**Background**
The maintenance staff of an iron mine look after water pipes that nobody can enter. They need a small four-wheeled inspection car that drives into a drained pipe on a control cable and films the wall. The mine will use the cars itself and repair them with hand tools.

**Goals**
- Fit upright in round pipes of 300 mm bore and more.
- Reach the end of a 30 m run within two minutes, and climb a wet 10° slope.
- Follow bends of 1 m radius.
- Cross deposits 15 mm high with all four wheels on the ground.
- Let the camera be set by hand to any tilt from 45° down to 45° up.
- Drive for two hours on a charge.
- Stop by itself if the control cable fails.

**Constraints**
- Mass at most 1.5 kg without the cable.
- Payload: an action camera in its dive housing (0.2 kg, two 3 mm fingers with 15 mm round ends and an M5 cross screw) and a torch (50 g, 20 mm barrel, 26 mm head).
- Blows of 40 N on one tyre from the front, the rear or the side; 15 N when hauled back by the cable; 20 N from a hand on the camera; a wheel jammed at full drive.
- Dripping water and mud, 0 to 40 °C.
- Nothing above 24 V DC in the pipe. The control box stays at the mouth and is ordered separately.
- Five cars a year, with parts and outside work below 900 euros a car, camera included.
- The maker is an instrument workshop with welding, sheet metal work, lathes, milling machines, gear cutting and an electronics bench. Its suppliers offer castings, mouldings, printed plastics and metals, springs, heat treatment, plating and circuit boards.

---

**What a 300 mm pipe leaves**

The tyres stand on the pipe's curve, so width costs height. I take 76 x 32 mm model crawler tyres, 183 mm over the rear pair. In a 300 mm bore the pipe's centre is then √(150² − 91.5²) = 119 mm above the tyres' line. Over the camera's edge, 28 mm off the middle, the crown is at 119 + 147 = 266 mm. The car is 212 mm high. The lowest part of an axle is 19.5 mm above a flat floor, enough for 15 mm deposits.

**Pull for the slope and the cable**

At the 1.5 kg limit, a 10° slope takes 14.7 N × sin 10° = 2.6 N, before any cable drag. Each axle gets one size 130 can motor, which runs at 3 mN m and stalls at 7.5.

Two gear stages of 3.6 would give both axles together only 1.8 N. A worm of similar ratio to three stages, at about 45% efficiency, gives 3.3 N and leaves 0.7 N for the cable. Three spur stages, 46.7:1, give 0.12 N m per axle running and 0.3 stalled. That is 2 × 0.12 / 0.038 = 6.3 N, with 3.7 N left for the cable. The unloaded speed is 214 rpm, or 0.85 m/s, and about 0.5 m/s at running torque.

**Three stages on two axes**

In a row, three stages would put the motor 48 mm from the axle. I fold the train back instead. The motor pinion turns a compound gear that is free on the axle shaft. This turns a second compound gear on a pin in line with the motor, and that turns the output gear. All stages are 10:36 at module 0.7, so they share one centre distance of 16.1 mm and one hob.

Wheels are acetal, and the compound pinions are brass. With a wheel jammed, the output teeth carry 0.3 / 0.0126 = 24 N on 4 mm of face, about 26 MPa.

**Rear shaft and front stubs**

The rear wheels hang outside their bushes on a 3 mm shaft. A 40 N blow on the tyre acts 14.9 mm outside the bush: 596 N mm, or 225 MPa. From the side it acts at the tread, 38 mm off the axis: 1,520 N mm, or 573 MPa. Stainless bar would bend, so this shaft is quenched and tempered 42CrMo4, which in thin bar yields at about 900 MPa.

In front the wheel runs on a nylon stub in an acetal bush 17.3 mm long, which spans the wheel's middle. The drive cup has 0.5 mm of room round the stub's ball and carries torque only, so the front shaft can be plain 303 stainless. Neither axle has a differential. That keeps drive when one wheel slips, and the tyres scrub in bends.

**Steering that may be struck**

Skid steering would save the knuckles. To turn on the spot it must drag four tyres: 0.8 × 14.7 N × 90 mm = 1.06 N m, or 7 N a side across the 150 mm track. One motor gives 3.2 N running. I steer the front wheels by 25°, which gives a radius of 180 / tan 25° = 386 mm.

A micro servo turns a 7 mm crank, and the knuckle arms are 16 mm long. Its 0.06 N m running becomes 0.14 at the kingpins, against an estimated 0.11 to skid the standing tyres of a 1.1 kg car.

A 40 N blow acts 21.5 mm from the kingpin and puts 54 N in the tie bar. A rigid linkage would pass 54 N × 7 mm = 0.38 N m to a servo that stalls at 0.18. A preloaded spring between crank and bar therefore gives way at 12 N. From straight ahead it has reached 20 N when the bar meets its stop, so the servo sees 0.14 N m.

**Four wheels on the ground**

A rigid frame would stand on three wheels when one mounts a deposit. With 15 mm under one front wheel the axles twist by 5.9° against each other. Each sprung axle can roll 12°, and the springs shift only about 0.5 N between wheels that carry 2 N or more.

Two lower links take the drive. An upper wishbone holds the axle sideways and lets it roll; a plain upper rod could not hold it. A blow on one rear tyre loads a side link with 20 + 40 × 75.5 / 58 = 72 N, or 10 MPa in its 3 mm neck.

Wheel travel is 15 mm. All four suspension springs have the same rate, 0.79 N/mm, and the front ones are longer because the camera sits there. The struts are undamped, so the operator waits for the picture to settle.

**Body, cage and camera**

The tub holds the board and takes the suspension. A cage of 3.8 mm bars carries the battery and relays on its roof. The cable is tied to the cage's tail bar, to keep the haul off the solder joints, and ends behind the car in a sealed plug for the 30 m extension. If only its two posts held the 3.6 mm bar, 15 N would bend it with about 21 MPa.

The camera stands on a 1.5 mm aluminium hood. Horns of the tub hold the hood before and behind the camera's pivot, so the slender cage nose only steadies it. The hinge allows 77° down and 53° up.

**Commands through thirty metres**

Motor current at 3.7 V can't come through the ribbon. Its 0.3 mm² cores have 3.5 Ω out and back, and 4.8 A at stall would lose 17 V. A 24 V supply with a converter in the car would work, but it puts the full drive power in a wet cable. I carry three lithium cells and send only 0.1 A of commands.

Two plug-in relays with 12 V coils switch the motors. When both drop out they short the motors, which brakes the car if the cable breaks. A motor controller would add slow driving, but also cost and signalling. The relays win, and the car is inched by short pulses.

One core steers by its polarity. At 24 V it would stand 48 V from a drive core, so all commands are 12 V, which leaves 24 V between cores. A coil then draws 75 mA, twice as much, and the cable loses 0.3 V. If the steering core touched a drive core, it could also move the car while it steers. The control box is therefore ordered with both its supplies held to at most 12 V, and with a 3.3 kΩ resistor in the steering core. That lets 12 V / (3,300 + 160 Ω) = 3.5 mA into a coil. If only the return core breaks, a coil can lie between a drive core at +12 V and the steering core at −12 V, in line with 470 Ω on the board. It then gets 24 V / (3,300 + 470 + 160 Ω) = 6 mA. Both are below a tenth of its current and too little to pull a relay in or hold it.

The board holds a 6.3 A main fuse and a 1.75 A resettable fuse for each motor. Running current is 3 / 7.5 × 2.4 = 0.96 A, which leaves room for the fuses' derating at 40 °C. A thermal protector in each motor ends a long stall. Motor leads leave the housings through cast seals and rise in slack loops to notches under the tub's lid.

**Making five a year**

Five cars have 4,500 euros between them, which can't pay for moulds for eighteen plastic shapes. These are sintered in PA12. The housings' split faces and seats are then milled in one set-up, which holds the gear centres. Bushes, gears and shafts are turned, and the gears hobbed. Tyres, motors, servo, relays, cells, camera and torch are bought.

**Assembly and service**

Motor, layshaft and shaft are laid one by one in the lower housing, then the upper half is screwed on over two dowels. With the tub on its back, each axle is laid on and fastened, and two caps close the link sockets. Board leads, lid, deck, cage, hood and wheels follow, then the taped pack, torch and camera.

One plug under the tail parts the cells from the car. A worn front wheel bush draws out by its flange with only the wheel off. A rear bush needs the housing opened.

**Check against the brief**

- 300 mm bore: met, 54 mm free above the upright camera and about 50 at its worst tilt.
- 30 m in two minutes: met by calculation, about one minute.
- Wet 10° slope: pull is sufficient for the car itself, 6.3 N against 2.6; wet grip is to be tested, and so is whether the cable drags with less than the 3.7 N left.
- 1 m bends: met by geometry, 386 mm; the scrub of the locked axles is to be tested.
- 15 mm deposits: met for clearance (19.5 mm) and axle roll; climbing them is to be tested.
- Camera tilt: met, 77° down and 53° up.
- Two hours: met for the drive, 7.8 Ah / (1.92 A + 1.1 A for a stalled servo) = 2.6 h, enough even with a fifth lost at 0 °C; camera and torch use their own cells and are to be tested.
- Stop on cable failure: met on the level, by the wiring if the cable breaks, and by the steering resistor if only the return core breaks or the steering core touches a drive core. Missed on a slope: the shorted motors slow the car but can't hold it, so it may creep; how fast is to be tested. The front motor needs a spring-applied brake, lifted by the drive voltage, of at least 2.6 N × 38 mm / 46.7 = 2.1 mN m; its room and current are to be worked out, and the grip of two wet tyres is to be tested.
- 24 V limit: met, 12 V from each core to the return, and 24 V between the steering core at −12 V and a drive core at +12 V. Missed for an instant if the cable breaks: the relay coils' diodes sit in the control box, and a coil parted from them kicks above 24 V. Each coil needs its own diode in the car.
- Mass: met on an estimate of 1.1 kg, which leaves 0.4 kg for the brake, pack box and shaft seals. At 1.5 kg the standing front tyres take 0.11 × 1.5 / 1.1 = 0.15 N m to steer, above the servo's running 0.14 but below the 12 N × 16 mm = 0.19 at which its spring gives way; steering at the final mass is to be tested.
- Payload fittings: met, 3.2 mm gaps for the 3 mm fingers, an M5 screw, and a 20.2 mm seat for the torch.
- 40 N blows: the rear shaft holds, 573 of 900 MPa. From the side, the front stub sees 43 MPa, close to what wet nylon bears, so it must become stainless steel unless soaked stubs survive the blow. The rear hex ends see as much in acetal, which yields at about 60; stub, hex ends, rims, knuckles, wishbones and housings are to be tested.
- 15 N haul: the cage's bar holds, 21 MPa at most against about 45 for sintered PA12; the tie's grip and the latch of the cable's plug are to be tested.
- 20 N on the camera: the front struts bottom; the hood is to be tested.
- Jammed wheel: the teeth hold the stalled motor, 26 MPa against about 60 for acetal; the knock of a rotor stopped from full speed is to be worked out, and the motors' heating is to be tested.
- Water, mud and 0 to 40 °C: missed for water and mud. Pack and relays are only taped, so water can short the cells and start a fire, and the shafts have no seals. Pack and relays need a gasketed box with a pressure vent, low enough for the camera to tilt 45° up, and the shafts need seals; mass and drag are to be worked out, and the sealed car is to be tested from 0 to 40 °C.
- Hand-tool repair: met for wheels, front wheel bushes and pack; replacing gears or shaft bushes needs a press, so the workshop supplies shafts, layshafts and motors as spares with these parts already pressed on.
- Cost: not costed; prices for all parts and outside work must be gathered first. Sintering, relays and repeated gear stages serve it.

Two weak spots remain. There is no slow crawl for close survey. The weight is also high and forward, an estimated 100 mm up and 69 mm behind the front axle, so hard braking downhill on a dry floor can lift the tail. This stays open until a lower pack or gentler braking has been worked out. The control box must wait 0.6 s before it reverses the car.

**Open points**

The model that follows doesn't have these changes yet:

- No release without them: brake, pack box, shaft seals, coil diodes and a cure for the lifting tail.

design.py (build123d, millimetres) builds the pieces and their assembly, and ends with product, the parts list, where each made piece names the folder of its shop programs. Its other words: bodies: what moves as one, the first standing still; joins: how the copies of a body hold; joints: a tree, each at 0 in the pose drawn; stops: copies that meet at the end of a range; loops: pins that close a linkage; couples: gears, screws, belts and cables; rolls: how it runs on the floor; springs: their two ends; cables: drawn only; order: each copy with the way it comes from, and how far; show: about six seconds of the product at work; along: threaded on before the wire is fixed; yearly: how many are made in a year; spec: the ratings, loads, sizes and flows of such a product; drives: what moves each axis; tools: tool points with their payload. Part 1 of 4:

FILE: design.py
"""Tethered four-wheel pipe inspection crawler. x right, y forward, z up, from the floor under the rear axle."""
import math
from functools import cache

from build123d import *

# ---- Running gear
TYRE_D, TYRE_W, BEAD_D, BEAD_W, BEAD_STRETCH = 76, 32, 40, 27, 0.6
TREAD_PITCHES = 20
TRACK, WHEELBASE = {"rear": 151, "front": 146}, 180
AXLE_Z, MID = TYRE_D / 2, WHEELBASE / 2
HEX_AF, HEX_FROM, HEX_TO, JOURNAL_D = 7, 2.5, 10.5, 8  # wheel hexagon, outboard of the middle of the wheel
HUB_FLOOR, HUB_END, RIM_WEB, SPOKES, BEAD_RIBS = 2.5, 14.5, (3, 4.8), 6, 24

# ---- Fastenings and fits
SCREW_CLEAR, SCREW_PILOT, SCREW_HEAD, BOSS_D = 2.9, 2.1, 5.6, 6.4  # for 2.6 tapping screws
SHOULDER_D, SHOULDER_L, SHOULDER_THREAD, SHOULDER_HEAD = 3.1, 5, 6, 6
WALL = 2
PLAY = 0.3  # between sintered pieces that move
END_FLOAT = 0.2
LEAD_IN = 0.3

# ---- Gear train, measured along the shafts from the motor's face
MODULE, PINION_Z, WHEEL_Z, SHIFT, BACKLASH = 0.7, 10, 36, 0.35, 0.08
STAGE = WHEEL_Z / PINION_Z
CENTRES = MODULE * (PINION_Z + WHEEL_Z) / 2  # the backlash is cut in the teeth; contact ratio 1.44, and 1.2 at a jam with all play taken up
SHAFT_D, RUN_BORE, GRIP_BORE, SEAT_PLAY = 3, 3.05, 2.98, 0.04
END_D, END_L, END_BORE = 2.7, 7.7, 2.65  # the shafts' ends are turned down, so that their knurls, 2.9 over the crests, pass through gears and bushes
MOTOR_PINION_S, MOTOR_PINION_W, MOTOR_PINION_BORE = 2.5, 6, 1.95
WHEEL_W, PINION_W, SPIGOT_D, SPIGOT_BORE = 3, 8.5, 5, 4.95
FIRST_S, SECOND_S, PIN_S, PIN_L = 3.5, 11.5, 9.4, 16
OUTPUT_S = FIRST_S + WHEEL_W + PINION_W + END_FLOAT
OUTPUT_HUB_D, OUTPUT_L, OUTPUT_TEETH = 7, 7.8, (1.8, 5.8)
MOTOR_D, MOTOR_FLATS, MOTOR_L, MOTOR_CAP = 20.1, 15.1, 25, 5  # size 130 can
MOTOR_BOSS_D, MOTOR_BOSS_H, MOTOR_SHAFT_D, MOTOR_SHAFT_L, MOTOR_TABS, MOTOR_TAB_L = 6.1, 1.6, 2, 9, 6.6, 3
MOTOR_X = -2.5

# ---- Axle housings, from the middle of the shaft, with y toward the tub
GEARBOX_X, LOBE_X, LOBE_R, WAIST_R, HUMP_R, DRUM_R = 28, 15, 18.5, 13, 15.6, 16.2
GEAR_ROOM_R = 13.9
TUBE_R, REAR_END, FRONT_END = 8, 59, 31
BUSH_X = {"rear": (FRONT_END, REAR_END), "front": (FRONT_END,)}  # both shafts run in a bush on each side of their gears
BUSH_D, BUSH_COLLAR_D, BUSH_COLLAR, BUSH_NECK = 6, 8, 1.5, 3.4
BUSH_WALL, BUSH_L = 3, BUSH_NECK + 2 * BUSH_COLLAR
BUSH_OUT = 0.1 + BUSH_COLLAR  # from its wall's outer face
REAR_HUB_X, FRONT_HUB_X = (end + BUSH_OUT + END_FLOAT for end in (REAR_END, FRONT_END))
HEX_END_L, HEX_L, HEX_EDGE = TRACK["rear"] / 2 + HEX_TO - REAR_HUB_X, HEX_TO - HEX_FROM + END_FLOAT, 0.8
SLEEVE_L, SLEEVE_BORE = 10.5, 2.95  # the rear shaft runs on at full size inside each hex end, and its tip passes the wheel's middle
REAR_SHAFT_L, FRONT_SHAFT_L, KNURL_L = 2 * (REAR_HUB_X + SLEEVE_L + END_L), 2 * (FRONT_HUB_X + END_L), 7
EAR = (36.5, 32)
REAR_SCREWS = [(0, -8.5), *[(s * x, y) for x, y in (EAR, (52.5, 6)) for s in (-1, 1)]]
FRONT_SCREWS = [(0, -8.5), *[(s * x, y) for x, y in (EAR, (29, -12.5)) for s in (-1, 1)]]
HOUSING_SEAT = -2.5
# Split face, seats and dowel holes of each half are milled in one set-up, which holds the gears' centres to 0.05
DOWELS, DOWEL_D, DOWEL_L, DOWEL_DRILL = [(s * 33, 27.6) for s in (-1, 1)], 2, 6, 1.8
DOWEL_DEPTH = DOWEL_L / 2 + END_FLOAT
GEAR_ROOM = (MOTOR_X - OUTPUT_S - OUTPUT_L - PLAY, MOTOR_X - FIRST_S + PLAY)  # these and the ribs: from and to, along x
FACE_RIB, PIN_RIB, CRADLE_RIBS = (MOTOR_X - 1.9, MOTOR_X - 0.1), (MOTOR_X - SECOND_S + PLAY, MOTOR_X - PIN_S + 0.1), ((1, 3), (14, 16))
PIN_SEAT, SEAT_CORNER = (MOTOR_X - PIN_S - PIN_L + LEAD_IN, GEAR_ROOM[0]), 1.25  # its blind end keeps the ball mill's radius
CRADLE_PLAY, CRADLE_RELIEF = 0.05, 2
LEAD_X, LEAD_ANGLE, LEAD_BORE, LEAD_WALL = MOTOR_X + MOTOR_L + 2, 50, 3.6, (11, 14.2)  # where the motor's leads leave

# ---- Suspension, in the same frame
# The links lie nearly flat and close in toward the tub, so that a lean of the body hardly steers the axles.
LINK_FOOT, LINK_TOP = (29, 33, 0), (25, 83, 8)
LINK_L = math.dist(LINK_FOOT, LINK_TOP)
CENTRE_RUN, CENTRE_RISE = 40, 7.5
CENTRE_L = math.hypot(CENTRE_RUN, CENTRE_RISE)
BALL_D, SIDE_NECK, SOCKET_FLARE = 6.4, 3, 46
LUG_Y, LUG_Z, LUG_W, LUG_EYE, LUG_CHEEK, LUG_BOSS, LUG_BOSS_D = 22, 20.5, 4, 8, 4.8, 9.5, 5.4
LUG_SHOULDER, PEDESTAL_Z = LUG_CHEEK + LUG_W / 2 + END_FLOAT, LUG_Z - 3.6
# The centre link is a wishbone, hinged on the tub by two ears
STEM_W, STEM_L, FORK_L, FORK_GAP, HINGE_X = 6.2, 20, 33.5, 5, 11.8
ROCK, BEVEL_L = 14, 5  # its eye can rock this far in the lug, so that the axle rolls
STRUT_FOOT, STRUT_TOP = (33, 18.5, 8), (35, 42.5, 52.5)
STRUT_L = math.dist(STRUT_FOOT, STRUT_TOP)
BRACKET_X, BRACKET_SEAT = 38.5, 31
EYE_D, EYE_W, EYE_BORE, EYE_SINK = 7, 3.2, 3.8, 0.5
SEAT_D, SEAT_T, FOOT_SEAT, TOP_SEAT = 11, 1.5, 8.5, 7.5  # seats: from the eye to the spring
FOOT_L, BARREL_L, BARREL_D, BARREL_BORE = 14, 24.2, 7, 4.5
FOOT_FLATS, TOP_FLATS = FOOT_SEAT - SEAT_T, 4.2  # from the eye to the end of its flats
GLAND_FLANGE, GLAND_AF, GLAND_L, GLAND_THREAD, GLAND_RELIEF = 1, 6, 5.4, 5, 1
ROD_D, ROD_FROM, ROD_THREAD, PISTON_D, PISTON_L = 2.5, 9, 5, 4.3, 1.5
ROD_PITCH, FOOT_TAP, FOOT_DRILL = 0.45, ROD_THREAD + 1, ROD_THREAD + 2.5
GLAND_PITCH, BARREL_TAP, GLAND_BORE, GLAND_ROOT = 0.5, GLAND_L + 1, 2.6, 4.3
DROOP, BUMP = 1.3, 11  # of the strut, from its place at rest: 15 mm at the wheels
ROD_L = STRUT_L - BARREL_L + GLAND_L + DROOP + PISTON_L - ROD_FROM
BARREL_DEPTH = GLAND_L + DROOP + PISTON_L + BUMP
SPRING_D, SPRING_WIRE, SPRING_COILS = 11, 0.9, 8  # 0.79 N/mm: the four right the body with 2.5 N m/rad, its weight leans it with 0.5
SPRING_L = STRUT_L - FOOT_SEAT - TOP_SEAT
SEAT_PILOT_D, SEAT_PILOT_L = SPRING_D - 2 * SPRING_WIRE - 0.4, 1.5  # a step inside each closed end coil centres it on its seat
SPRING_FREE = {"rear": 36.4, "front": 38.2}  # the front axle carries more

# ---- Steering, in the front axle's frame
KINGPIN_X, KINGPIN_D, YOKE, EAR_T, ARM_L, LOCK = 51.5, 4, (6.6, 9), 3, 16, 25
SCRUB = TRACK["front"] / 2 - KINGPIN_X
STUB_L = SCRUB + HEX_TO
# The cup only drives: the stub's ball and pin have 0.5 of play all round in it.
CUP_D, CUP_BORE, CUP_LIP, CUP_DEPTH, CUP_HUB_D, CUP_SLOT, CUP_SLOT_DEPTH = 11, 8, 2.2, 6.4, 7, 3, 6
STUB_BALL_D, STUB_NECK_D, STUB_COVE, STUB_FLANGE_D, STUB_FLANGE, STUB_PILOT_L = 7, 4.6, 1, 12, (5, 6.2), 9
STUB_D = JOURNAL_D - 0.15  # leaves room for the nylon to swell
CROSS_PIN_D, CROSS_PIN_L, CROSS_BORE = 2, 12, 1.95
# Each wheel runs in one long bush, which reaches past its middle and is drawn out by its flange when worn.
KNUCKLE_D, KNUCKLE_BORE, WHEEL_BUSH_D, WHEEL_BUSH_FLANGE_D, WHEEL_BUSH_FLANGE = 15, 11, 11.05, 13, 1.2
WHEEL_BUSH_FROM, WHEEL_BUSH_TO = STUB_FLANGE[1] + END_FLOAT, SCRUB + HEX_FROM - PLAY
KNUCKLE_FROM, KNUCKLE_TO, ARM_ROOT = WHEEL_BUSH_FROM + END_FLOAT, WHEEL_BUSH_TO - WHEEL_BUSH_FLANGE, (5, 10.5)
BAR_Z, BAR_Y, THROW = (-6.4, -1.9), (-26, -19.5), ARM_L * math.sin(math.radians(LOCK))
# Servo saver: the crank moves a slide on the tie bar's lowered bed, and a spring in a window of both takes the bar along. It gives way at 12 N,
# 0.19 N m at the kingpins, and has 20 N, 0.14 N m at the servo, when the bed meets a cheek of the skid.
BED_X, BED_Y, BED_Z, BED_BEVEL, RISER_X = 30, (-33.5, BAR_Y[1]), (-11.2, -6.7), 2.2, 24.5
SLIDE_X, SLIDE_Z, SLIDE_SCREW, SLIDE_GROOVE, SAVER_STROKE = 16, (BED_Z[1] + PLAY, 0.4), (11, -23), 3, 7.5
SAVER_AT, SAVER_D, SAVER_WIRE, SAVER_COILS, SAVER_L, SAVER_FREE = (-29, BED_Z[1] + PLAY / 2), 5.5, 0.7, 17, 26, 36.7  # 1.1 N/mm
SKID_X, SKID_Y, SKID_Z, SKID_CHEEK, SKID_RAMP = round(BED_X + THROW, 1), (-36.5, -4), (-16.5, -1), 2.5, 6
# The crank is just longer than the bar's throw: near its dead centre it holds full lock with little torque.
SERVO_Y, CRANK_R, CRANK_HUB_D, CRANK_TIP_D, CRANK_T, CRANK_Z = -22, 7, 10, 8, 6.5, SLIDE_Z[1] + PLAY
CRANK_TURN = round(math.degrees(math.asin(THROW / CRANK_R)))
CRANK_PIN_D, CRANK_PIN_L, CRANK_BORE, CRANK_PLAY = 3, 8, 2.95, 0.05
# the single arm that comes with a micro servo, cut off beyond its third hole; the crank sits over it
SERVO_ARM_HUB_D, SERVO_ARM_FLOOR, SERVO_ARM_T, SERVO_ARM_W, SERVO_ARM_L, SERVO_ARM_HOLES = 7.2, 1.2, 1.5, (5.3, 3.8), 10, (4.6, 6.6, 8.6)
CRANK_POCKET = CRANK_T - SERVO_ARM_T
# micro servo, from the underside of its ears and the axis of its output
SERVO_X, SERVO_W, SERVO_UP, SERVO_DOWN, SERVO_COLLAR_D, SERVO_COLLAR = (-16.7, 6.1), 12.2, 6.8, 15.9, 11.6, 4
SERVO_EARS, SERVO_EAR_T, SERVO_HOLES, SERVO_LEAD_Z = (-21.45, 10.85), 2.5, (-19.2, 8.6), -11.9
SPLINE_D, SPLINE_H, SPLINE_TEETH, SPLINE_GRIP = 4.8, 3, 21, 2.5
SPLINE_TOP, SPLINE_TAP = SERVO_UP + SERVO_COLLAR + SPLINE_H, 4.5
SERVO_SCREW, SERVO_PILOT, SERVO_WIRE = 2, 1.6, 1.1
SERVO_Z = CRANK_Z + CRANK_POCKET + SERVO_ARM_FLOOR + SPLINE_TOP  # it hangs output down
CRANK_FLOOR = 3.3  # under the head of the output's screw

# ---- Tub, from the middle of the wheelbase; heights from the floor
TUB_X, TUB_Y, WELL_Y, STEP_Y, SILL_X, CAP_X, CAP_Y = 28.5, 44, 22, 33, 33, 19.5, 11.5
TUB_BOTTOM, TUB_TOP, SILL_BOTTOM = 50, 92, 55.5
SILL_Z, HINGE_Z = AXLE_Z + LINK_TOP[2], AXLE_Z + LUG_Z + CENTRE_RISE
SILL_BALL_Y, HINGE_Y = MID - LINK_TOP[1], MID - LUG_Y - CENTRE_RUN
STEP_Z, HINGE_BOSS_R = HINGE_Z + 5.5, 3.5
DRAIN_AT, DRAIN_D, DRAIN_GAP = (8, 18), 3, 1.5  # one at each end of the well, under a roof that stops spray
STRUT_BOSS = (STRUT_TOP[0] - SHOULDER_L / 2, MID - STRUT_TOP[1], AXLE_Z + STRUT_TOP[2])
CAP_SEAT, CAP_T, CAP_PIP, CAP_PIP_X = 2.5, 5.2, 1.8, 3.4
PIP_HOLE, PIP_SLOT, PIP_DEPTH = CAP_PIP + 0.2, 2.5, 1.8  # a cap's outer pip sits in a hole, its inner one in a slot
TOWER_T, HORN_INSET = 4, 1  # of the struts' towers and of the horns under the hood, which stand clear of the front springs
LID_SCREW, LID_DOME = (23, 38.5), (24, 23, 106)
CAGE_SCREW_Y, CAGE_SCREW_Z, CAGE_SEAT = 13, 65, 2.6
# the pack's eight leads end in one Micro-Fit 3.0 plug, whose socket sits in the tub's rear wall
PACK_PLUG_W, PACK_PLUG_H, PACK_PLUG_PITCH, PACK_PLUG_L, PACK_SOCKET_L, PACK_SOCKET_OUT = 12.9, 6.9, 3, 6.5, 17, 6
PACK_PLUG_AT = (0, -TUB_Y - PACK_SOCKET_OUT, TUB_TOP - PACK_PLUG_H / 2 - 0.1)
LEAD_WAYS, LEAD_WAY_H = {"rear": (12, 14.8), "front": (1.5, 7.9)}, 1.5  # notches under the lid, in each axle's frame; its leads fill them
BOARD_X, BOARD_Y, BOARD_T, BOARD_Z, BOARD_HOLE, BOARD_NOTCH = 26, 19.5, 1.6, 68, (22, 15.5), (4, 3, 1)
# each kind of lead has its own family of plug; the two motors' are wired alike and may change places
SOCKETS = {"pack": (-9.5, 14), "front": (4.5, 14.5), "rear": (13.5, 14.5), "servo": (13.5, -15), "switch": (-14.5, -15)}
SWITCH_AT, SWITCH_D, SWITCH_BUSH, SWITCH_CASE, SWITCH_PIVOT, SWITCH_TILT = (-13.5, -14), 5, 6, (8, 5, 7), 4.2, 12

# ---- Cage, deck and hood: the joints of the right side
BAR_D, HOOP_D = 3.8, 3.6
TAIL_TOP, TAIL_LOW, HIP = (28, 10, 110), (31.5, 8, 99), (39, 40, 103.5)
ROOF_REAR, BRACE = (34, 46, 116), (16.5, 40, 113.5)
TAIL_BEND, POST_X, POST_W, POST_T, BRACE_FOOT_X, GUSSET_T = 5, 24.5, 4.2, 3, 18.5, 1.2
ROOF_FRONT, WAIST_REAR, WAIST_FRONT = (31, 124, 116), (39, 62, 101), (39, 118, 97)
COWL, NOSE, RAIL_T, RAIL_Y = (38, 142, 96.5), (25, 204, 96.5), 3, 20
ROOF_Z = ROOF_REAR[2] + 2
DECK_Z, DECK_SEAT, DECK_SCREW = 105, 102, (19, 58.5)
HOOD_Z, HOOD_T, HOOD_FROM, HOOD_TO, HOOD_LIP, HOOD_BEND, HOOD_R = 98.8, 1.5, 146, 206, 9, 45, 1.5
HOOD_X, HOOD_CORNER, NOSE_SCREW = (41, 28), 3, (26.5, 197)
HORN_SCREWS = [(TUB_X - BOSS_D / 2, y) for y in (151, 173)]  # the tub carries the hood, before and behind the camera

# ---- Pack
RELAY_W, RELAY_H, RELAY_L, RELAY_BASE, BLADE_L = 21.5, 28, 36, 5, 6  # MY2 and RXM2 plug-in relays
BLADE_X, BLADE_Z = 6.6, (10, 6, 0, -7)  # NC, NO, common and coil
RELAY_Y, LEFT_RELAY, RIGHT_RELAY, RELAY_TILT = 40, (-25.2, 136.5), (26, 135.3), 9
CELL_D, CELL_L = 18.6, 68  # sleeved 18650 cells
PACK_AT = (0, 97, ROOF_Z + 0.8 + CELL_D / 2)
# the turns of tape: y, left, right, bottom, top left, top right, corner radius
WRAP = [(42, -37.3, 36, 122, 151.2, 151.2, 1.5), (47, -37.8, 36.4, 121.5, 153.4, 152.6, 2.5), (55, -38, 36.4, 120.5, 156.2, 155.4, 3),
        (66, -38.2, 36.2, ROOF_Z, 158.4, 159.4, 3), (78, -38.6, 36, ROOF_Z, 159.8, 162, 3.5), (90, -38.6, 35.8, ROOF_Z, 160, 162.5, 4),
        (106, -37, 35.8, ROOF_Z, 158.5, 159.5, 4), (124.5, -35.8, 35.8, ROOF_Z, 139, 139, 3), (126, -34.5, 34.5, ROOF_Z + 2, 136, 136, 3)]
TAPE_LAP = 0.35
TIE_W, TIE_T, REAR_TIE_Y, FRONT_TIE_Y = 3.6, 1.1, 53, 102
LEAD_EXIT, RIBBON_ENTRY, CHARGE_HOLE, PLUG_AT = (81, 124.5), (8, 92), (-12.5, 87.5), (28, -66)
CORE_D, LEAD_D, WIRE_D = 1.5, 2.1, 1.2
FUSE, GUARD_AT = (2.8, -13, 7), (78.5, 155.4)  # in the charging lead: diameter, left end, length; y and z

# ---- Camera, from its tilt axis
PIVOT, TILT = (0, 156, 148), (-77, 53)
FINGER, FINGER_PITCH, FINGER_D, THUMB_CLEAR = 3, 3.1, 15, 5.3  # action camera fingers with an M5 screw
NUT_X = 12
CASE_W, CASE_H, CASE_R, CASE_Z, CASE_Y = 71, 48, 7, 34.5, 14
DOOR_W, DOOR_H, DOOR_R, DOOR_T, SEAL_GAP, SEAL_T, SEAL_GROOVE = 72, 50, 7.5, 4.6, 0.8, 2.5, 1.25
WINDOW_W, WINDOW_H, PANE_W, PANE_H, PANE_R, PANE_T = 61, 39, 64.5, 42.5, 4, 1.5
CAMERA_W, CAMERA_H, CAMERA_R, CAMERA_Y = 64.5, 41.5, 4.5, (-CASE_Y - SEAL_GAP - SEAL_GROOVE, 10.7)
SCREEN_Y = (CAMERA_Y[0] + 0.5, CAMERA_Y[0] + 1.5)  # the camera's rim bears on the pane, its glass doesn't
CASE_WALL, PAD_W, PAD_H, PAD_R, PAD_T, PAD_X, PAD_SEAT = 3, 12, 24, 2, 2, 5, 12
LENS_X, LENS_D, LENS_PANE, LENS_FRONT = -15, 25, 29, 21
DOOR_PIN, DOOR_OPEN, DOOR_KNUCKLE, KNUCKLE_L = (-14.4, 6.2), 80, 15, 12
LATCH_W, LATCH_PIN, LATCH_OPEN, LATCH_KNUCKLE, BARB = 56, (6, 61.4), 110, 20, 0.5  # open, the latch lies past upright and stays there
LATCH_NOSE = (3.6, 0.8)  # the radii of its nose, above and below
CASE_PIN_D, CASE_PIN_L, PIN_BORE = 2, 20, 2.2  # door and latch turn on these pins
BUTTON_D, BUTTON_STEM, BUTTON_STROKE, BUTTON_BOSS, SIDE_BUTTON, FRONT_BUTTON = 7, 2.5, 1, 0.5, (5, 42), (19, 26)
TORCH_Z, TORCH_D, TORCH_HEAD_D = 115, 20, 26
TORCH_TAIL, TORCH_NECK, TORCH_NOSE, TORCH_TIE_Y = 142, 199, 216, 178  # its glass lies behind the tyres' fronts
MOUNT_SCREW = (16.5, 5)

SIDES = (-1, 1)
CORNERS = [(s, e) for s in SIDES for e in SIDES]
CUT = Mode.SUBTRACT
UP = (Align.CENTER, Align.CENTER, Align.MIN)
SIDE_VIEW = Plane.YZ  # sketch in y and z, depth along x
REAR_VIEW = Plane.XZ  # sketch in x and z, depth along -y


# ---- Features
def polar(at, radius, angle):
    return at[0] + radius * math.cos(math.radians(angle)), at[1] + radius * math.sin(math.radians(angle))


def block(xs, ys, zs, r=0, along=Axis.Z, mode=Mode.ADD):
    """A box between the given faces; its edges along one axis may be rounded."""
    low, high = zip(*map(sorted, (xs, ys, zs)))
    box = Solid.make_box(*(b - a for a, b in zip(low, high)), Plane(low))
    add(box.fillet(r, box.edges().filter_by(along)) if r else box, mode=mode)


def rod(a, b, d, mode=Mode.ADD):
    """A boss, bar or hole from a to b."""
    way = Vector(b) - Vector(a)
    add(Solid.make_cylinder(d / 2, way.length, Plane(a, z_dir=way)), mode=mode)


def ball(at, d, mode=Mode.ADD):
    with Locations(at):
        Sphere(d / 2, rotation=(20, 35, 10), mode=mode)


def prism(plane, corners, depths, r=0, mode=Mode.ADD):
    """A polygon on the plane, extruded between two depths."""
    with BuildSketch(plane.offset(min(depths))) as outline:
        with BuildLine():
            Polyline(*corners, close=True)
        make_face()
        if r:
            fillet(outline.vertices(), r)
    return extrude(outline.sketch, abs(depths[1] - depths[0]), dir=plane.z_dir, mode=mode)


def turned(profile, plane=Plane.XY, mode=Mode.ADD):
    """A profile of (radius, height), revolved about the plane's normal."""
    with BuildSketch(Plane(plane.origin, plane.x_dir, -plane.y_dir)) as outline:
        with BuildLine():
            Polyline(*profile, close=True)
        make_face()
    return revolve(outline.sketch, Axis(plane.origin, plane.z_dir), mode=mode)


def about_x(y=0, z=0):
    return Plane((0, y, z), (0, 1, 0), (1, 0, 0))


def between(a, b, share):
    return tuple(p + (q - p) * share for p, q in zip(a, b))


def flip(point, side):
    return (side * point[0], *point[1:])


def ball_socket(at, toward):
    """The seat of a link's ball, flared toward the link so that its neck can swing."""
    way = Vector(toward).normalized()
    plane, r = Plane(at, way.cross(Vector(1, 0, 0)), way), BALL_D / 2 + 0.2
    lip, mouth = (polar((0, 0), reach, 90 - SOCKET_FLARE) for reach in (r, 10))
    with BuildSketch(Plane(at, plane.x_dir, -plane.y_dir)) as outline:
        with BuildLine():
            ThreePointArc((0, -r), (r, 0), lip)
            Polyline(lip, mouth, (0, mouth[1]), (0, -r))
        make_face()
    revolve(outline.sketch, Axis(at, way), mode=CUT)


def can(plane, depths, grow=0.0, mode=Mode.ADD):
    """The flat-sided outline of a motor."""
    with BuildSketch(plane.offset(min(depths))) as outline:
        Circle(MOTOR_D / 2 + grow)
        Rectangle(2 * MOTOR_D, MOTOR_FLATS + 2 * grow, mode=Mode.INTERSECT)
    extrude(outline.sketch, abs(depths[1] - depths[0]), mode=mode)


def tip_radius(count):
    return MODULE * (count / 2 + 1 + (SHIFT if count == PINION_Z else -SHIFT))


def teeth(count, start, width):
    """Involute teeth of 20 degrees, the first along x; pinions are shifted out, wheels in."""
    shift, pressure = SHIFT if count == PINION_Z else -SHIFT, math.radians(20)
    pitch, tip = MODULE * count / 2, tip_radius(count)
    base, root = pitch * math.cos(pressure), tip - 2.25 * MODULE
    involute = lambda a: math.tan(a) - a
    thick = MODULE * (math.pi / 2 + 2 * shift * math.tan(pressure)) - BACKLASH
    half = lambda r: math.degrees(thick / 2 / pitch + involute(pressure) - involute(math.acos(min(base / r, 1))))
    flank = lambda r, side: polar((0, 0), r, side * half(r))
    with BuildSketch() as tooth:
        with BuildLine():
            for side in SIDES:
                ThreePointArc(*[flank(r, side) for r in (base, (base + tip) / 2, tip)])
            RadiusArc(flank(tip, -1), flank(tip, 1), -tip)
            Polyline(flank(base, -1), flank(root - 0.3, -1), flank(root - 0.3, 1), flank(base, 1))
        make_face()
    with BuildSketch(Plane.XY.offset(start)) as wheel:
        Circle(root)
        with PolarLocations(0, count):
            add(tooth.sketch)
    extrude(wheel.sketch, width, dir=(0, 0, 1))


def hexagon(af, start, length, mode=Mode.ADD):
    with BuildSketch(Plane.XY.offset(start)) as outline:
        RegularPolygon(af / 2, 6, major_radius=False)
    extrude(outline.sketch, length, mode=mode)


def window(y0, y1, w, h, r, at=(0, CASE_Z), mode=Mode.ADD):
    """A rounded rectangle seen from behind, between two depths."""
    block((at[0] - w / 2, at[0] + w / 2), (y0, y1), (at[1] - h / 2, at[1] + h / 2), r, Axis.Y, mode)


# ---- Wheels
SHOULDER_LUG = [(13.4, -5), (10.4, -4.8), (7.8, -2.4), (6, 1.4), (7.2, 4.6), (9, 1.9), (11, 0.7), (13.4, 0.4)]  # across, round
SIPE = [(14, -2.8), (11, -2.8), (8.6, -0.2), (9.3, 0.4), (11.3, -1.7), (14, -1.8)]
ARROW_LUG = [(1.6, -5.2), (5.4, 0.6), (2.5, 5.2), (0.7, 3.8), (2.7, 0.6), (0.4, -3.2)]


def make_tyre():
    bead, crown, pitch = BEAD_D / 2 - BEAD_STRETCH, TYRE_D / 2, 360 / TREAD_PITCHES
    tread = Plane((0, 0, 0), (0, 0, 1), (1, 0, 0))
    with BuildPart() as lugs:  # one pitch of one side
        prism(tread, SHOULDER_LUG, (crown - 6, crown))
        prism(tread, SIPE, (crown - 6, crown), mode=CUT)
        prism(Plane.XZ, [(crown - 0.5, 5.4), (crown - 0.9, 10.8), (crown - 1.9, 14), (crown - 5.2, 14), (crown - 3.4, 11.2), (crown - 2.9, 5.4)], (-6, 6),
              mode=Mode.INTERSECT)
        prism(tread.rotated((0, 0, -7)), ARROW_LUG, (crown - 2.8, crown - 0.2))
        for turn, width in ((0, 3.6), (7, 1.5), (11, 1.5)):  # sidewall blocks
            prism(Plane.XZ.rotated((0, 0, turn)), [(30.4, 14.6), (30.4, TYRE_W / 2), (32.6, TYRE_W / 2 - 0.2), (34.4, 14.5), (33.2, 13.6)],
                  (-width / 2, width / 2))
    with BuildPart() as tyre:
        with BuildSketch(Plane.XZ):
            with BuildLine():
                for s in SIDES:
                    Polyline((22.8, s * 11.1), (bead, s * 10.5), (bead, s * BEAD_W / 2), (22.8, s * BEAD_W / 2))
                    ThreePointArc((22.8, s * BEAD_W / 2), (28.5, s * 15.4), (33.2, s * 14.2))
                    ThreePointArc((33.2, s * 14.2), (34.5, s * 13.1), (35.2, s * 11.7))
                    ThreePointArc((22.8, s * 11.1), (28.2, s * 13.3), (33.2, s * 11.2))  # hollow
                Polyline((35.2, -11.7), (crown - 1.9, -5.8), (crown - 1.5, 0), (crown - 1.9, 5.8), (35.2, 11.7))
                ThreePointArc((33.2, -11.2), (crown - 3.2, 0), (33.2, 11.2))
            make_face()
        revolve(axis=Axis.Z)
        rows = [lugs.part, mirror(lugs.part, Plane.XY, mode=Mode.PRIVATE).rotate(Axis.Z, pitch / 2)]
        with PolarLocations(0, TREAD_PITCHES):
            add(rows)
    return tyre.part


def make_rim():
    # z points outboard
    seat, lip, socket, floor = BEAD_D / 2, BEAD_W / 2, HEX_FROM, HEX_TO
    with BuildPart() as rim:
        half = [(seat, lip - 5), (seat + 0.9, lip - 4), (seat + 0.9, lip - 3.3), (seat, lip - 3.1), (seat, lip), (seat + 2.3, lip), (seat + 2.3, lip + 1.2),
                (seat + 1.7, lip + 1.8), (seat - 1, lip + 1.8), (seat - 1.8, lip + 1)]
        turned(half + [(r, -z) for r, z in reversed(half)])
        with Locations(*[(0, 0, s * (lip - 1.5)) for s in SIDES]), PolarLocations(seat - 0.2, BEAD_RIBS):
            Box(0.8, 0.8, 3.4, rotation=(0, 0, 45))  # ribs that key the wet tyre's beads
        turned([(0, socket), (6, socket), (6, HUB_END - 1), (5.2, HUB_END), (0, HUB_END)])
        turned([(5, RIM_WEB[0]), (seat - 1, RIM_WEB[0]), (seat - 1, RIM_WEB[1]), (5, RIM_WEB[1])])
        for k in range(SPOKES):
            prism(Plane.XZ.rotated((0, 0, 360 * k / SPOKES)), [(5, RIM_WEB[0]), (seat - 1, RIM_WEB[0]), (seat - 1, lip - 0.5), (15.5, lip - 2), (5, lip - 1)],
                  (-1.6, 1.6))
        with PolarLocations(13, SPOKES, 180 / SPOKES):
            Cylinder(3, BEAD_W, mode=CUT)
        hexagon(HEX_AF + 0.2, socket, floor - socket, CUT)
        turned([(0, socket), (4.7, socket), (3.5, socket + 1.2), (0, socket + 1.2)], mode=CUT)
        rod((0, 0, floor), (0, 0, HUB_END), SCREW_CLEAR, CUT)
        rod((0, 0, floor + HUB_FLOOR), (0, 0, HUB_END), 7, CUT)
    return rim.part


# ---- Gears, shafts and couplings
def bored(d, z0, z1):
    """A through hole along z with a lead-in at both ends."""
    r = d / 2
    turned([(0, z0), (r + LEAD_IN, z0), (r, z0 + LEAD_IN), (r, z1 - LEAD_IN), (r + LEAD_IN, z1), (0, z1)], mode=CUT)


def make_motor_pinion():
    with BuildPart() as pinion:
        teeth(PINION_Z, 0, MOTOR_PINION_W)
        bored(MOTOR_PINION_BORE, 0, MOTOR_PINION_W)
    return pinion.part


def make_compound_pinion():
    with BuildPart() as pinion:
        teeth(PINION_Z, WHEEL_W, PINION_W)
        turned([(0, 0), (SPIGOT_D / 2 - LEAD_IN, 0), (SPIGOT_D / 2, LEAD_IN), (SPIGOT_D / 2, WHEEL_W), (0, WHEEL_W)])  # knurled
        bored(RUN_BORE, 0, WHEEL_W + PINION_W)
    return pinion.part


def make_compound_wheel():
    with BuildPart() as wheel:
        teeth(WHEEL_Z, 0, WHEEL_W)
        bored(SPIGOT_BORE, 0, WHEEL_W)
    return wheel.part


def make_output_gear():
    with BuildPart() as gear:
        teeth(WHEEL_Z, OUTPUT_TEETH[0], OUTPUT_TEETH[1] - OUTPUT_TEETH[0])
        Cylinder(OUTPUT_HUB_D / 2, OUTPUT_L, align=UP)
        bored(GRIP_BORE, 0, OUTPUT_L)
    return gear.part


def pin(d, length, edge):
    with BuildPart() as part:
        Cylinder(d / 2, length, align=UP)
        chamfer(part.edges().filter_by(GeomType.CIRCLE), edge)
    return part.part


def axle_shaft(length):
    """Knurled on both turned-down ends and under the output gear, which is pressed on from the nearer end against a depth stop."""
    r, end = SHAFT_D / 2, END_D / 2
    with BuildPart() as shaft:
        half = [(end - LEAD_IN, 0), (end, LEAD_IN), (end, END_L - r + end), (r, END_L)]
        turned([(0, 0), *half, *[(radius, length - z) for radius, z in reversed(half)], (0, length)])
    return shaft.part


def make_rear_shaft():
    return axle_shaft(REAR_SHAFT_L)


def make_front_shaft():
    return axle_shaft(FRONT_SHAFT_L)


def make_bush():
    neck, collar = BUSH_D / 2, BUSH_COLLAR_D / 2
    with BuildPart() as bush:
        turned([(0, 0), (collar, 0), (collar, BUSH_COLLAR), (neck, BUSH_COLLAR), (neck, BUSH_L - BUSH_COLLAR), (collar, BUSH_L - BUSH_COLLAR),
                (collar, BUSH_L), (0, BUSH_L)])
        bored(RUN_BORE, 0, BUSH_L)
    return bush.part


def wheel_hexagon(end):
    """The flats on the end of a journal."""
    with BuildSketch(Plane.XY.offset(end - HEX_L)) as flats:
        Circle(JOURNAL_D)
        RegularPolygon(HEX_AF / 2, 6, major_radius=False, mode=CUT)
    extrude(flats.sketch, HEX_L, mode=CUT)


def drilled(start, depth, d, way=1, mouth=LEAD_IN):
    """A blind hole along z with a lead-in; it ends in the drill's point."""
    end = start + way * depth
    turned([(0, start), (d / 2 + mouth, start), (d / 2, start + way * mouth), (d / 2, end), (0, end + way * 0.3 * d)], mode=CUT)


def make_hex_end():
    r = JOURNAL_D / 2
    with BuildPart() as end:
        turned([(0, 0), (r, 0), (r, HEX_END_L - HEX_EDGE), (r - HEX_EDGE, HEX_END_L), (0, HEX_END_L)])
        wheel_hexagon(HEX_END_L)
        bored(SCREW_PILOT, 0, HEX_END_L)
        drilled(0, SLEEVE_L + END_L, END_BORE)
        drilled(0, SLEEVE_L + LEAD_IN, SLEEVE_BORE)
    return end.part


# the cup's outside, from its hub to its lip; z = 0 lies on the kingpin
CUP_BACK, CUP_FLOOR = FRONT_HUB_X - KINGPIN_X, CUP_LIP - CUP_DEPTH
CUP_OUTSIDE = [(CUP_HUB_D / 2 - LEAD_IN, CUP_BACK), (CUP_HUB_D / 2, CUP_BACK + LEAD_IN), (CUP_HUB_D / 2, CUP_FLOOR - 4), (CUP_D / 2, CUP_FLOOR - 2)]


def make_drive_cup():
    with BuildPart() as cup:
        turned([(0, CUP_BACK), *CUP_OUTSIDE, (CUP_D / 2, CUP_LIP), (CUP_BORE / 2 + LEAD_IN, CUP_LIP), (CUP_BORE / 2, CUP_LIP - LEAD_IN),
                (CUP_BORE / 2, CUP_FLOOR), (0, CUP_FLOOR)])
        block((-CUP_D, CUP_D), (-CUP_SLOT / 2, CUP_SLOT / 2), (CUP_LIP - CUP_SLOT_DEPTH, CUP_LIP), mode=CUT)
        drilled(CUP_BACK, END_L, END_BORE)
    return cup.part


# the stub's ball runs into its neck, and the neck into the flange, with one radius; z = 0 lies on the kingpin
STUB_WAIST = (STUB_NECK_D / 2, math.sqrt((STUB_BALL_D / 2 + STUB_COVE) ** 2 - (STUB_NECK_D / 2 + STUB_COVE) ** 2))
STUB_BLEND = polar((0, 0), STUB_BALL_D / 2, math.degrees(math.atan2(STUB_WAIST[1], STUB_WAIST[0] + STUB_COVE)))


def make_stub_axle():
    ball_r, neck, flange, r = STUB_BALL_D / 2, STUB_NECK_D / 2, STUB_FLANGE_D / 2, STUB_D / 2
    with BuildPart() as stub:
        with BuildSketch(Plane.XZ):
            with BuildLine():
                ThreePointArc((0, -ball_r), (ball_r, 0), STUB_BLEND)
                RadiusArc(STUB_BLEND, STUB_WAIST, STUB_COVE)
                Line(STUB_WAIST, (neck, STUB_FLANGE[0] - STUB_COVE))
                RadiusArc((neck, STUB_FLANGE[0] - STUB_COVE), (neck + STUB_COVE, STUB_FLANGE[0]), STUB_COVE)
                Polyline((neck + STUB_COVE, STUB_FLANGE[0]), (flange, STUB_FLANGE[0]), (flange, STUB_FLANGE[1]), (r, STUB_FLANGE[1]),
                         (r, STUB_L - HEX_EDGE), (r - HEX_EDGE, STUB_L), (0, STUB_L), (0, -ball_r))
            make_face()
        revolve(axis=Axis.Z)
        wheel_hexagon(STUB_L)
        drilled(STUB_L, STUB_PILOT_L, SCREW_PILOT, -1)
        rod((0, -CUP_D, 0), (0, CUP_D, 0), CROSS_BORE, CUT)
    return stub.part


# ---- Axle housings
DRIVE = Plane((MOTOR_X, 0, 0), (0, 1, 0), (-1, 0, 0))
LINK_PLAN = (LINK_TOP[0] - LINK_FOOT[0], LINK_TOP[1] - LINK_FOOT[1], 0)  # the way a right link points, seen from above


def mirrored(profile):
    """A profile of (radius, x) for x > 0, with its other half, closed on the axis."""
    whole = [(r, -x) for r, x in reversed(profile)] + profile
    return [(0, whole[0][1]), *whole, (0, whole[-1][1])]


def motor_barrel():
    """What both axles carry on the side toward the tub: barrel, lug, strut brackets, sockets and ears."""
    turned(mirrored([(12.6, 10), (14.8, 10.6), (HUMP_R, 12), (HUMP_R, 22.5), (14.8, 25), (12.4, GEARBOX_X - 0.4)]), about_x(CENTRES))
    prism(SIDE_VIEW, [(15, 8), (15, PEDESTAL_Z - 1.8), (17, PEDESTAL_Z - 0.8), (17, PEDESTAL_Z), (26, PEDESTAL_Z), (26, 8)], (-9.7, 9.7))
    block((-13, 13), (16, 20), (8, PEDESTAL_Z - 1))  # the pedestal's ledges
    gap, cheek = LUG_W / 2 + END_FLOAT, LUG_EYE / 2 - 0.1
    block((-LUG_CHEEK, LUG_CHEEK), (LUG_Y - cheek, LUG_Y + cheek), (12, LUG_Z + cheek), 3.5, Axis.X)
    rod((LUG_CHEEK, LUG_Y, LUG_Z), (LUG_BOSS, LUG_Y, LUG_Z), LUG_BOSS_D)
    block((LUG_CHEEK, LUG_BOSS), (LUG_Y - 1, LUG_Y + 1), (12, LUG_Z))  # its web
    block((-gap, gap), (15, 27), (LUG_Z - LUG_EYE / 2 - 1, LUG_Z + LUG_EYE), mode=CUT)
    closed = SEAT_CORNER - PIN_SEAT[0] + 1.7
    rod((-closed, CENTRES, 0), (closed, CENTRES, 0), 7)  # closes the gear pin's seat
    for s in SIDES:
        prism(SIDE_VIEW, [(13, 0), (23, 0), (23, 10), (21, 12), (13, 12)], (s * (GEARBOX_X - 3), s * BRACKET_X))
        ball(flip(LINK_FOOT, s), BALL_D + 4)
        block((s * (LINK_FOOT[0] - 6.5), s * (EAR[0] + 1)), (22, LINK_FOOT[1] + 1), (-4.5, 4.5))
        rod((s * EAR[0], EAR[1], -4.5), (s * EAR[0], EAR[1], 6.5), BOSS_D + 1)


def gear_rooms(ends, screws, stock):
    # the inside of a gearbox whose bushes sit in walls that end at these x, to both sides
    outer, inner = GEAR_ROOM
    play, corner = SEAT_PLAY - 2 * stock, math.sqrt(MOTOR_D ** 2 - MOTOR_FLATS ** 2) / 2
    for s in SIDES:  # the outer bushes' thrust faces
        rod((s * (ends[-1] - 1), 0, 0), (s * (ends[-1] + stock), 0, 0), BUSH_COLLAR_D + 1)
    with BuildPart(mode=Mode.PRIVATE) as pin_seat:
        rod((PIN_SEAT[0] - SEAT_CORNER + stock, CENTRES, 0), (PIN_RIB[1] + 1, CENTRES, 0), SHAFT_D + play)
        fillet(pin_seat.edges().filter_by(GeomType.CIRCLE).sort_by(Axis.X)[0], SEAT_CORNER - stock)
    with BuildPart() as rooms:
        for s in SIDES:
            turned([(0, s * inner), (GEAR_ROOM_R, s * inner), (GEAR_ROOM_R, s * (outer + 1.8)), (11, s * outer), (0, s * outer)], about_x())
        turned(mirrored([(10.8, 11.6), (GEAR_ROOM_R, 13), (GEAR_ROOM_R, 21.5), (10.8, 24), (10.4, -outer)]), about_x(CENTRES))
        for xs, y0 in ((FACE_RIB, 4), (PIN_RIB, CENTRES - 3.5), *[(rib, 4) for rib in CRADLE_RIBS]):
            block(xs, (y0, 2 * CENTRES), (-HUMP_R, HUMP_R), mode=CUT)
        block((MOTOR_X + MOTOR_L + 1.7, GEARBOX_X), (CENTRES - 2.5, CENTRES + 2.5), (-HUMP_R, 0), mode=CUT)  # stop behind the motor
        for x0, x1 in CRADLE_RIBS:
            can(about_x(CENTRES), (x0, x1), CRADLE_PLAY - stock)
            for s, e in CORNERS:  # the ball mill can't reach the corners
                at = (CENTRES + s * corner, e * MOTOR_FLATS / 2)
                rod((x0, *at), (x1, *at), CRADLE_RELIEF)
        rod((FACE_RIB[0], CENTRES, 0), (FACE_RIB[1], CENTRES, 0), MOTOR_BOSS_D + play)
        add(pin_seat.part)
        rod((-ends[-1], 0, 0), (ends[-1], 0, 0), SHAFT_D + 1.5)
        for s, end in [(s, end) for s in SIDES for end in ends]:
            rod((s * (end - BUSH_WALL), 0, 0), (s * (end + 1), 0, 0), BUSH_D + play)
            rod((s * (end - BUSH_WALL - BUSH_COLLAR - 0.9), 0, 0), (s * (end - BUSH_WALL), 0, 0), BUSH_COLLAR_D + 0.8)
    add(rooms.part, mode=CUT)
    rod((LEAD_X, CENTRES, 0), (LEAD_X, *polar((CENTRES, 0), 20, LEAD_ANGLE)), LEAD_BORE, CUT)
    rod((-LUG_CHEEK - 1, LUG_Y, LUG_Z), (0, LUG_Y, LUG_Z), SHOULDER_D + 0.2, CUT)
    rod((0, LUG_Y, LUG_Z), (LUG_BOSS, LUG_Y, LUG_Z), SCREW_PILOT, CUT)
    for s in SIDES:
        x, y, z = STRUT_FOOT
        ball_socket(flip(LINK_FOOT, s), flip(LINK_PLAN, s))
        block((s * (x - 2.4), s * (x + 2.4)), (y - 4.2, 26), (z - 4.3, 14), mode=CUT)
        prism(REAR_VIEW, [(s * x, z), (s * (x + 2.4), z + 2), (s * (x + 3.2), z + 5), (s * x, z + 5)], (4.2 - y, -26), mode=CUT)  # lead-in, and room to rock
        rod((s * (BRACKET_SEAT - 1), y, z), (s * BRACKET_SEAT, y, z), 4.2)  # the screw's shoulder seats here
        rod((s * x, y, z), (s * (BRACKET_X + 1), y, z), SHOULDER_HEAD + 0.2, CUT)  # and its head bears in the outer cheek
        rod((s * x, y, z), (s * (GEARBOX_X - 4), y, z), SCREW_PILOT, CUT)
    for x, y in screws:
        rod((x, y, HOUSING_SEAT), (x, y, -25), SCREW_HEAD, CUT)


def housing_half(whole, screws, side, stock):
    """Split level with the shaft, and located by two dowels. With stock, it is the sintered blank."""
    with BuildPart() as half:
        add(whole)
        split(bisect_by=Plane.XY.offset(-side * stock), keep=Keep.TOP if side > 0 else Keep.BOTTOM)
        for x, y in screws:
            if side > 0:
                rod((x, y, -1), (x, y, 6.5), SCREW_PILOT, CUT)
            else:
                rod((x, y, HOUSING_SEAT - 1), (x, y, 1), SCREW_CLEAR, CUT)
        for x, y in [] if stock else DOWELS:
            r, drill = DOWEL_D / 2, DOWEL_DRILL / 2
            turned([(0, 0), (r + LEAD_IN, 0), (r, LEAD_IN), (r, DOWEL_DEPTH), (drill, DOWEL_DEPTH), (drill, DOWEL_L), (0, DOWEL_L)],
                   Plane((x, y, 0), z_dir=(0, 0, side)), CUT)
    return half.part


def sector(xs, radii, angles):
    """A pad that follows a lobe, between two angles from the rear."""
    with BuildSketch(SIDE_VIEW.offset(min(xs))) as outline:
        with BuildLine():
            arcs = [CenterArc((0, 0), r, 180 - angles[1], angles[1] - angles[0]) for r in radii]
            for end in (0, 1):
                Line(arcs[0] @ end, arcs[1] @ end)
        make_face()
    extrude(outline.sketch, abs(xs[1] - xs[0]), dir=(1, 0, 0))

@cache
def rear_housing(stock):
    with BuildPart() as lobe:
        turned(mirrored([(LOBE_R + 0.9, 5.6), (17.2, 10.4), (10, 12)]), about_x())  # the cover, an oval seen from behind
        with BuildSketch(REAR_VIEW):
            Ellipse(10.6, 16.4)
        extrude(amount=25, mode=Mode.INTERSECT)
        turned(mirrored([(LOBE_R, 4.5), (17.8, 7.5), (16.2, 10.6), (13.4, 12)]), about_x())
        sector((-5.2, 5.2), (17, LOBE_R + 1.3), (-52, 36))
        for s in SIDES:
            sector((s * 3.4, s * 5.3), (17, LOBE_R + 2), (-50, 35))
        sector((-2.7, 2.7), (17, LOBE_R + 1.7), (-48, 26))  # panel between the ribs
        sector((-5.9, 5.9), (17, LOBE_R + 2.3), (34, 39))
        sector((-2, 2), (17, LOBE_R + 0.8), (45, 70))
        sector((-3.2, 3.2), (17, LOBE_R + 1.4), (68, 90))
        rod((0, *polar((0, 0), 17, 100)), (0, *polar((0, 0), LOBE_R + 2.6, 100)), 4)  # filler plug
        for x in (-3.8, 0, 3.8):
            rod((x, *polar((0, 0), 17, 136)), (x, *polar((0, 0), LOBE_R + 1.7, 136)), 2)  # cover bolts
    with BuildPart() as housing:
        turned(mirrored([(WAIST_R, 5), (14.4, 25), (14.4, GEARBOX_X - 0.6), (13.6, GEARBOX_X + 0.3), (10.4, GEARBOX_X + 0.6), (9.2, 33), (8.3, 38),
                         (TUBE_R, 43), (TUBE_R, REAR_END - 0.6), (TUBE_R - 0.6, REAR_END)]), about_x())
        with Locations(*[(s * LOBE_X, 0, 0) for s in SIDES]):
            add(lobe.part)
        motor_barrel()
        block((-13, 13), (7, 11), (5, 15.4), 0.6, Axis.X)
        prism(REAR_VIEW, [(-11.5, 8), (11.5, 8), (11.5, 14), (9, 15.6), (-9, 15.6), (-11.5, 14)], (-2.5, -4.5))
        for s in SIDES:
            turned([(0, s * FRONT_END), (7.4, s * FRONT_END), (6.2, s * 38), (6, s * 47), (0, s * 47)], about_x(), CUT)
            block((s * 48, s * (REAR_END - 0.3)), (1.5, 9.8), (-6.5, 8.3), 0.6, Axis.X)
        gear_rooms(BUSH_X["rear"], REAR_SCREWS, stock)
    return housing.part


def make_rear_housing_upper(stock=0):
    return housing_half(rear_housing(stock), REAR_SCREWS, 1, stock)


def make_rear_housing_lower(stock=0):
    return housing_half(rear_housing(stock), REAR_SCREWS, -1, stock)


def skid():
    # a tray round the tie bar and its saver, whose cheeks end the steering
    def outline(inset):
        nose, floor, ramp = SKID_Y[0] + inset, SKID_Z[0] + inset, SKID_RAMP - 0.6 * inset
        return [(SKID_Y[1], floor), (nose + ramp, floor), (nose, floor + ramp), (nose, SKID_Z[1]), (SKID_Y[1], SKID_Z[1])]
    xs = (-SKID_X - SKID_CHEEK, SKID_X + SKID_CHEEK)
    prism(SIDE_VIEW, outline(0), xs)
    prism(SIDE_VIEW, outline(WALL), (-SKID_X, SKID_X), mode=CUT)
    block(xs, (BAR_Y[0] - 1.5, SKID_Y[1]), (BAR_Z[0] - 2 * PLAY, SKID_Z[1]), mode=CUT)  # the bar passes over the cheeks
    for s in SIDES:  # drains
        at = flip(SLIDE_SCREW, s)
        rod((*at, SKID_Z[0]), (*at, SKID_Z[0] + WALL), BOSS_D, CUT)


@cache
def front_housing(stock):
    # a drum with flat ears for the kingpins
    ear = (YOKE[1] + PLAY, YOKE[1] + PLAY + EAR_T)
    with BuildPart() as housing:
        skid()
        turned(mirrored([(DRUM_R, 25), (14, GEARBOX_X)]), about_x())
        motor_barrel()
        block((-FRONT_END, FRONT_END), (-9.5, 9.5), (-ear[1], ear[1]), 1.5, Axis.X)
        for s in SIDES:
            for up in SIDES:
                prism(Plane.XY, [(s * FRONT_END, -8), (s * KINGPIN_X, -4.9), (s * KINGPIN_X, 4.9), (s * FRONT_END, 8)], (up * ear[0], up * ear[1]))
                rod((s * KINGPIN_X, 0, up * ear[0]), (s * KINGPIN_X, 0, up * ear[1]), 10)
                prism(REAR_VIEW, [(s * 24, up * 11), (s * 24, up * 15.8), (s * (KINGPIN_X - 5), up * 12), (s * (KINGPIN_X - 5), up * 11)], (-1.2, 1.2))
                turned([(0, 0), (2.7, 0), ((KINGPIN_D + PLAY) / 2, 0.5), ((KINGPIN_D + PLAY) / 2, 5), (0, 5)],
                       Plane((s * KINGPIN_X, 0, up * ear[0]), z_dir=(0, 0, up)), CUT)
        for x, y in FRONT_SCREWS[3:]:
            rod((x, y, -8), (x, y, 8), BOSS_D + 1.4)
        seat = SERVO_Z - SERVO_EAR_T
        block(SERVO_HOLES, (SERVO_Y + SERVO_W / 2 + 1, -6), (0.5, seat))  # a saddle behind the servo ties its posts together
        for s, end, hole in zip(SIDES, SERVO_X, SERVO_HOLES):  # posts for the servo's ears, above the sweep of its crank
            prism(SIDE_VIEW, [(SERVO_Y - 5, seat), (-6, seat), (-6, 0.5), (SERVO_Y + 6, 0.5), (SERVO_Y + 6, seat - 8.3), (SERVO_Y - 5, seat - 8.3)],
                  (end + s * 0.25, hole + s * 3.2))
            drilled_at = Plane((hole, SERVO_Y, seat))
            turned([(0, 0), (SERVO_PILOT / 2 + LEAD_IN, 0), (SERVO_PILOT / 2, -LEAD_IN), (SERVO_PILOT / 2, -6.5), (0, -6.5)], drilled_at, CUT)
        gear_rooms(BUSH_X["front"], FRONT_SCREWS, stock)
    return housing.part


def make_front_housing_upper(stock=0):
    return housing_half(front_housing(stock), FRONT_SCREWS, 1, stock)


def make_front_housing_lower(stock=0):
    return housing_half(front_housing(stock), FRONT_SCREWS, -1, stock)


# ---- Steering
def make_left_knuckle(stock=0):
    face, end = KNUCKLE_FROM, KNUCKLE_TO
    with BuildPart() as knuckle:
        block((face, face + 3), (-4.5, 4.5), (-YOKE[1], YOKE[1]))
        rod((face, 0, 0), (end, 0, 0), KNUCKLE_D)
        for up in SIDES:
            block((-4.5, face + 3), (-4.5, 4.5), (up * YOKE[0], up * YOKE[1]), 2.8)
            turned([(0, YOKE[1]), (KINGPIN_D / 2, YOKE[1]), (KINGPIN_D / 2, 12), (KINGPIN_D / 2 - 0.5, 12.5), (0, 12.5)], Plane((0, 0, 0), z_dir=(0, 0, up)))
        root_x, root_y = face + ARM_ROOT[0], -ARM_ROOT[1]
        prism(Plane.XY, [(-4.4, 0), (-3.1, -ARM_L), (3.1, -ARM_L), (root_x, root_y), (root_x, 0)], (-YOKE[0], -YOKE[1]))
        prism(SIDE_VIEW, [(0, -YOKE[0]), (root_y, -YOKE[0]), (1 - KNUCKLE_D / 2, 0), (0, 0)], (face, root_x))  # a gusset ties the arm to the boss
        rod((0, -ARM_L, -YOKE[0]), (0, -ARM_L, -13.5), BOSS_D)
        rod((0, -ARM_L, 0), (0, -ARM_L, -14), SCREW_PILOT, CUT)
        bore, mouth = KNUCKLE_BORE / 2 - stock, LEAD_IN + stock
        turned([(0, face), (bore, face), (bore, end - mouth), (bore + mouth, end), (0, end)], about_x(), CUT)
    return knuckle.part


def make_right_knuckle(stock=0):
    with BuildPart() as knuckle:
        add(mirror(make_left_knuckle(stock), Plane.YZ, mode=Mode.PRIVATE))
    return knuckle.part


# z = 0 lies on the kingpin
WHEEL_BUSH_OUTSIDE = [(WHEEL_BUSH_D / 2 - LEAD_IN, WHEEL_BUSH_FROM), (WHEEL_BUSH_D / 2, WHEEL_BUSH_FROM + 2 * LEAD_IN), (WHEEL_BUSH_D / 2, KNUCKLE_TO),
                      (WHEEL_BUSH_FLANGE_D / 2, KNUCKLE_TO), (WHEEL_BUSH_FLANGE_D / 2, WHEEL_BUSH_TO)]


def make_wheel_bush():
    with BuildPart() as bush:
        turned([(0, WHEEL_BUSH_FROM), *WHEEL_BUSH_OUTSIDE, (0, WHEEL_BUSH_TO)])
        bored(JOURNAL_D, WHEEL_BUSH_FROM, WHEEL_BUSH_TO)
    return bush.part


def saver_window():
    rod((-SAVER_L / 2, *SAVER_AT), (SAVER_L / 2, *SAVER_AT), SAVER_D + 0.5, CUT)


def make_tie_bar():
    (front, back), (low, high) = BED_Y, BED_Z
    arm = [(RISER_X, BAR_Y[0]), (36.5, BAR_Y[0]), (KINGPIN_X + 1, -ARM_L - 2.2), (KINGPIN_X - 1, -ARM_L + 2.2), (35.5, BAR_Y[1]), (RISER_X, BAR_Y[1])]
    with BuildPart() as bar:
        prism(SIDE_VIEW, [(back, low), (front + BED_BEVEL, low), (front, low + BED_BEVEL), (front, high), (back, high)], (-BED_X, BED_X))
        for s in SIDES:
            block((s * RISER_X, s * BED_X), BAR_Y, (low, BAR_Z[1]))
            prism(Plane.XY, [flip(corner, s) for corner in arm], BAR_Z)
            rod((s * KINGPIN_X, -ARM_L, BAR_Z[0]), (s * KINGPIN_X, -ARM_L, BAR_Z[1]), 7)
            rod((s * KINGPIN_X, -ARM_L, -10), (s * KINGPIN_X, -ARM_L, 0), SHOULDER_D + PLAY, CUT)
        with BuildSketch(Plane.XY.offset(low)):  # for the slide's screws
            with Locations(*[flip(SLIDE_SCREW, s) for s in SIDES]):
                SlotCenterToCenter(2 * SAVER_STROKE - PLAY, SHOULDER_D + PLAY)
        extrude(amount=high - low, mode=CUT)
        saver_window()
        rod((0, SAVER_AT[0], low), (0, SAVER_AT[0], high), 2, CUT)  # drains the window
    return bar.part


def make_saver_slide():
    half, (low, high) = (CRANK_PIN_D + PLAY) / 2, SLIDE_Z
    with BuildPart() as slide:
        block((-SLIDE_X, SLIDE_X), BED_Y, SLIDE_Z, 1.5)
        flank = [(half, high - SLIDE_GROOVE), (half, high - LEAD_IN), (half + LEAD_IN, high)]
        prism(REAR_VIEW, flank + [flip(corner, -1) for corner in reversed(flank)], [-y for y in BED_Y], mode=CUT)  # groove for the crank's pin
        saver_window()
        for s in SIDES:
            at = flip(SLIDE_SCREW, s)
            rod((*at, low), (*at, high), SCREW_PILOT, CUT)
    return slide.part


def arm_flank(r):
    """Half the width of the servo's arm, so far from its axis."""
    return (SERVO_ARM_W[0] + (SERVO_ARM_W[1] - SERVO_ARM_W[0]) * r / SERVO_ARM_L) / 2


def arm_blade(start, length, grow=0.0, mode=Mode.ADD):
    root, tip = (arm_flank(r) + grow for r in (0, length))
    prism(Plane.XY, [(root, 0), (-root, 0), (-tip, -length), (tip, -length)], (start, start + SERVO_ARM_T), mode=mode)
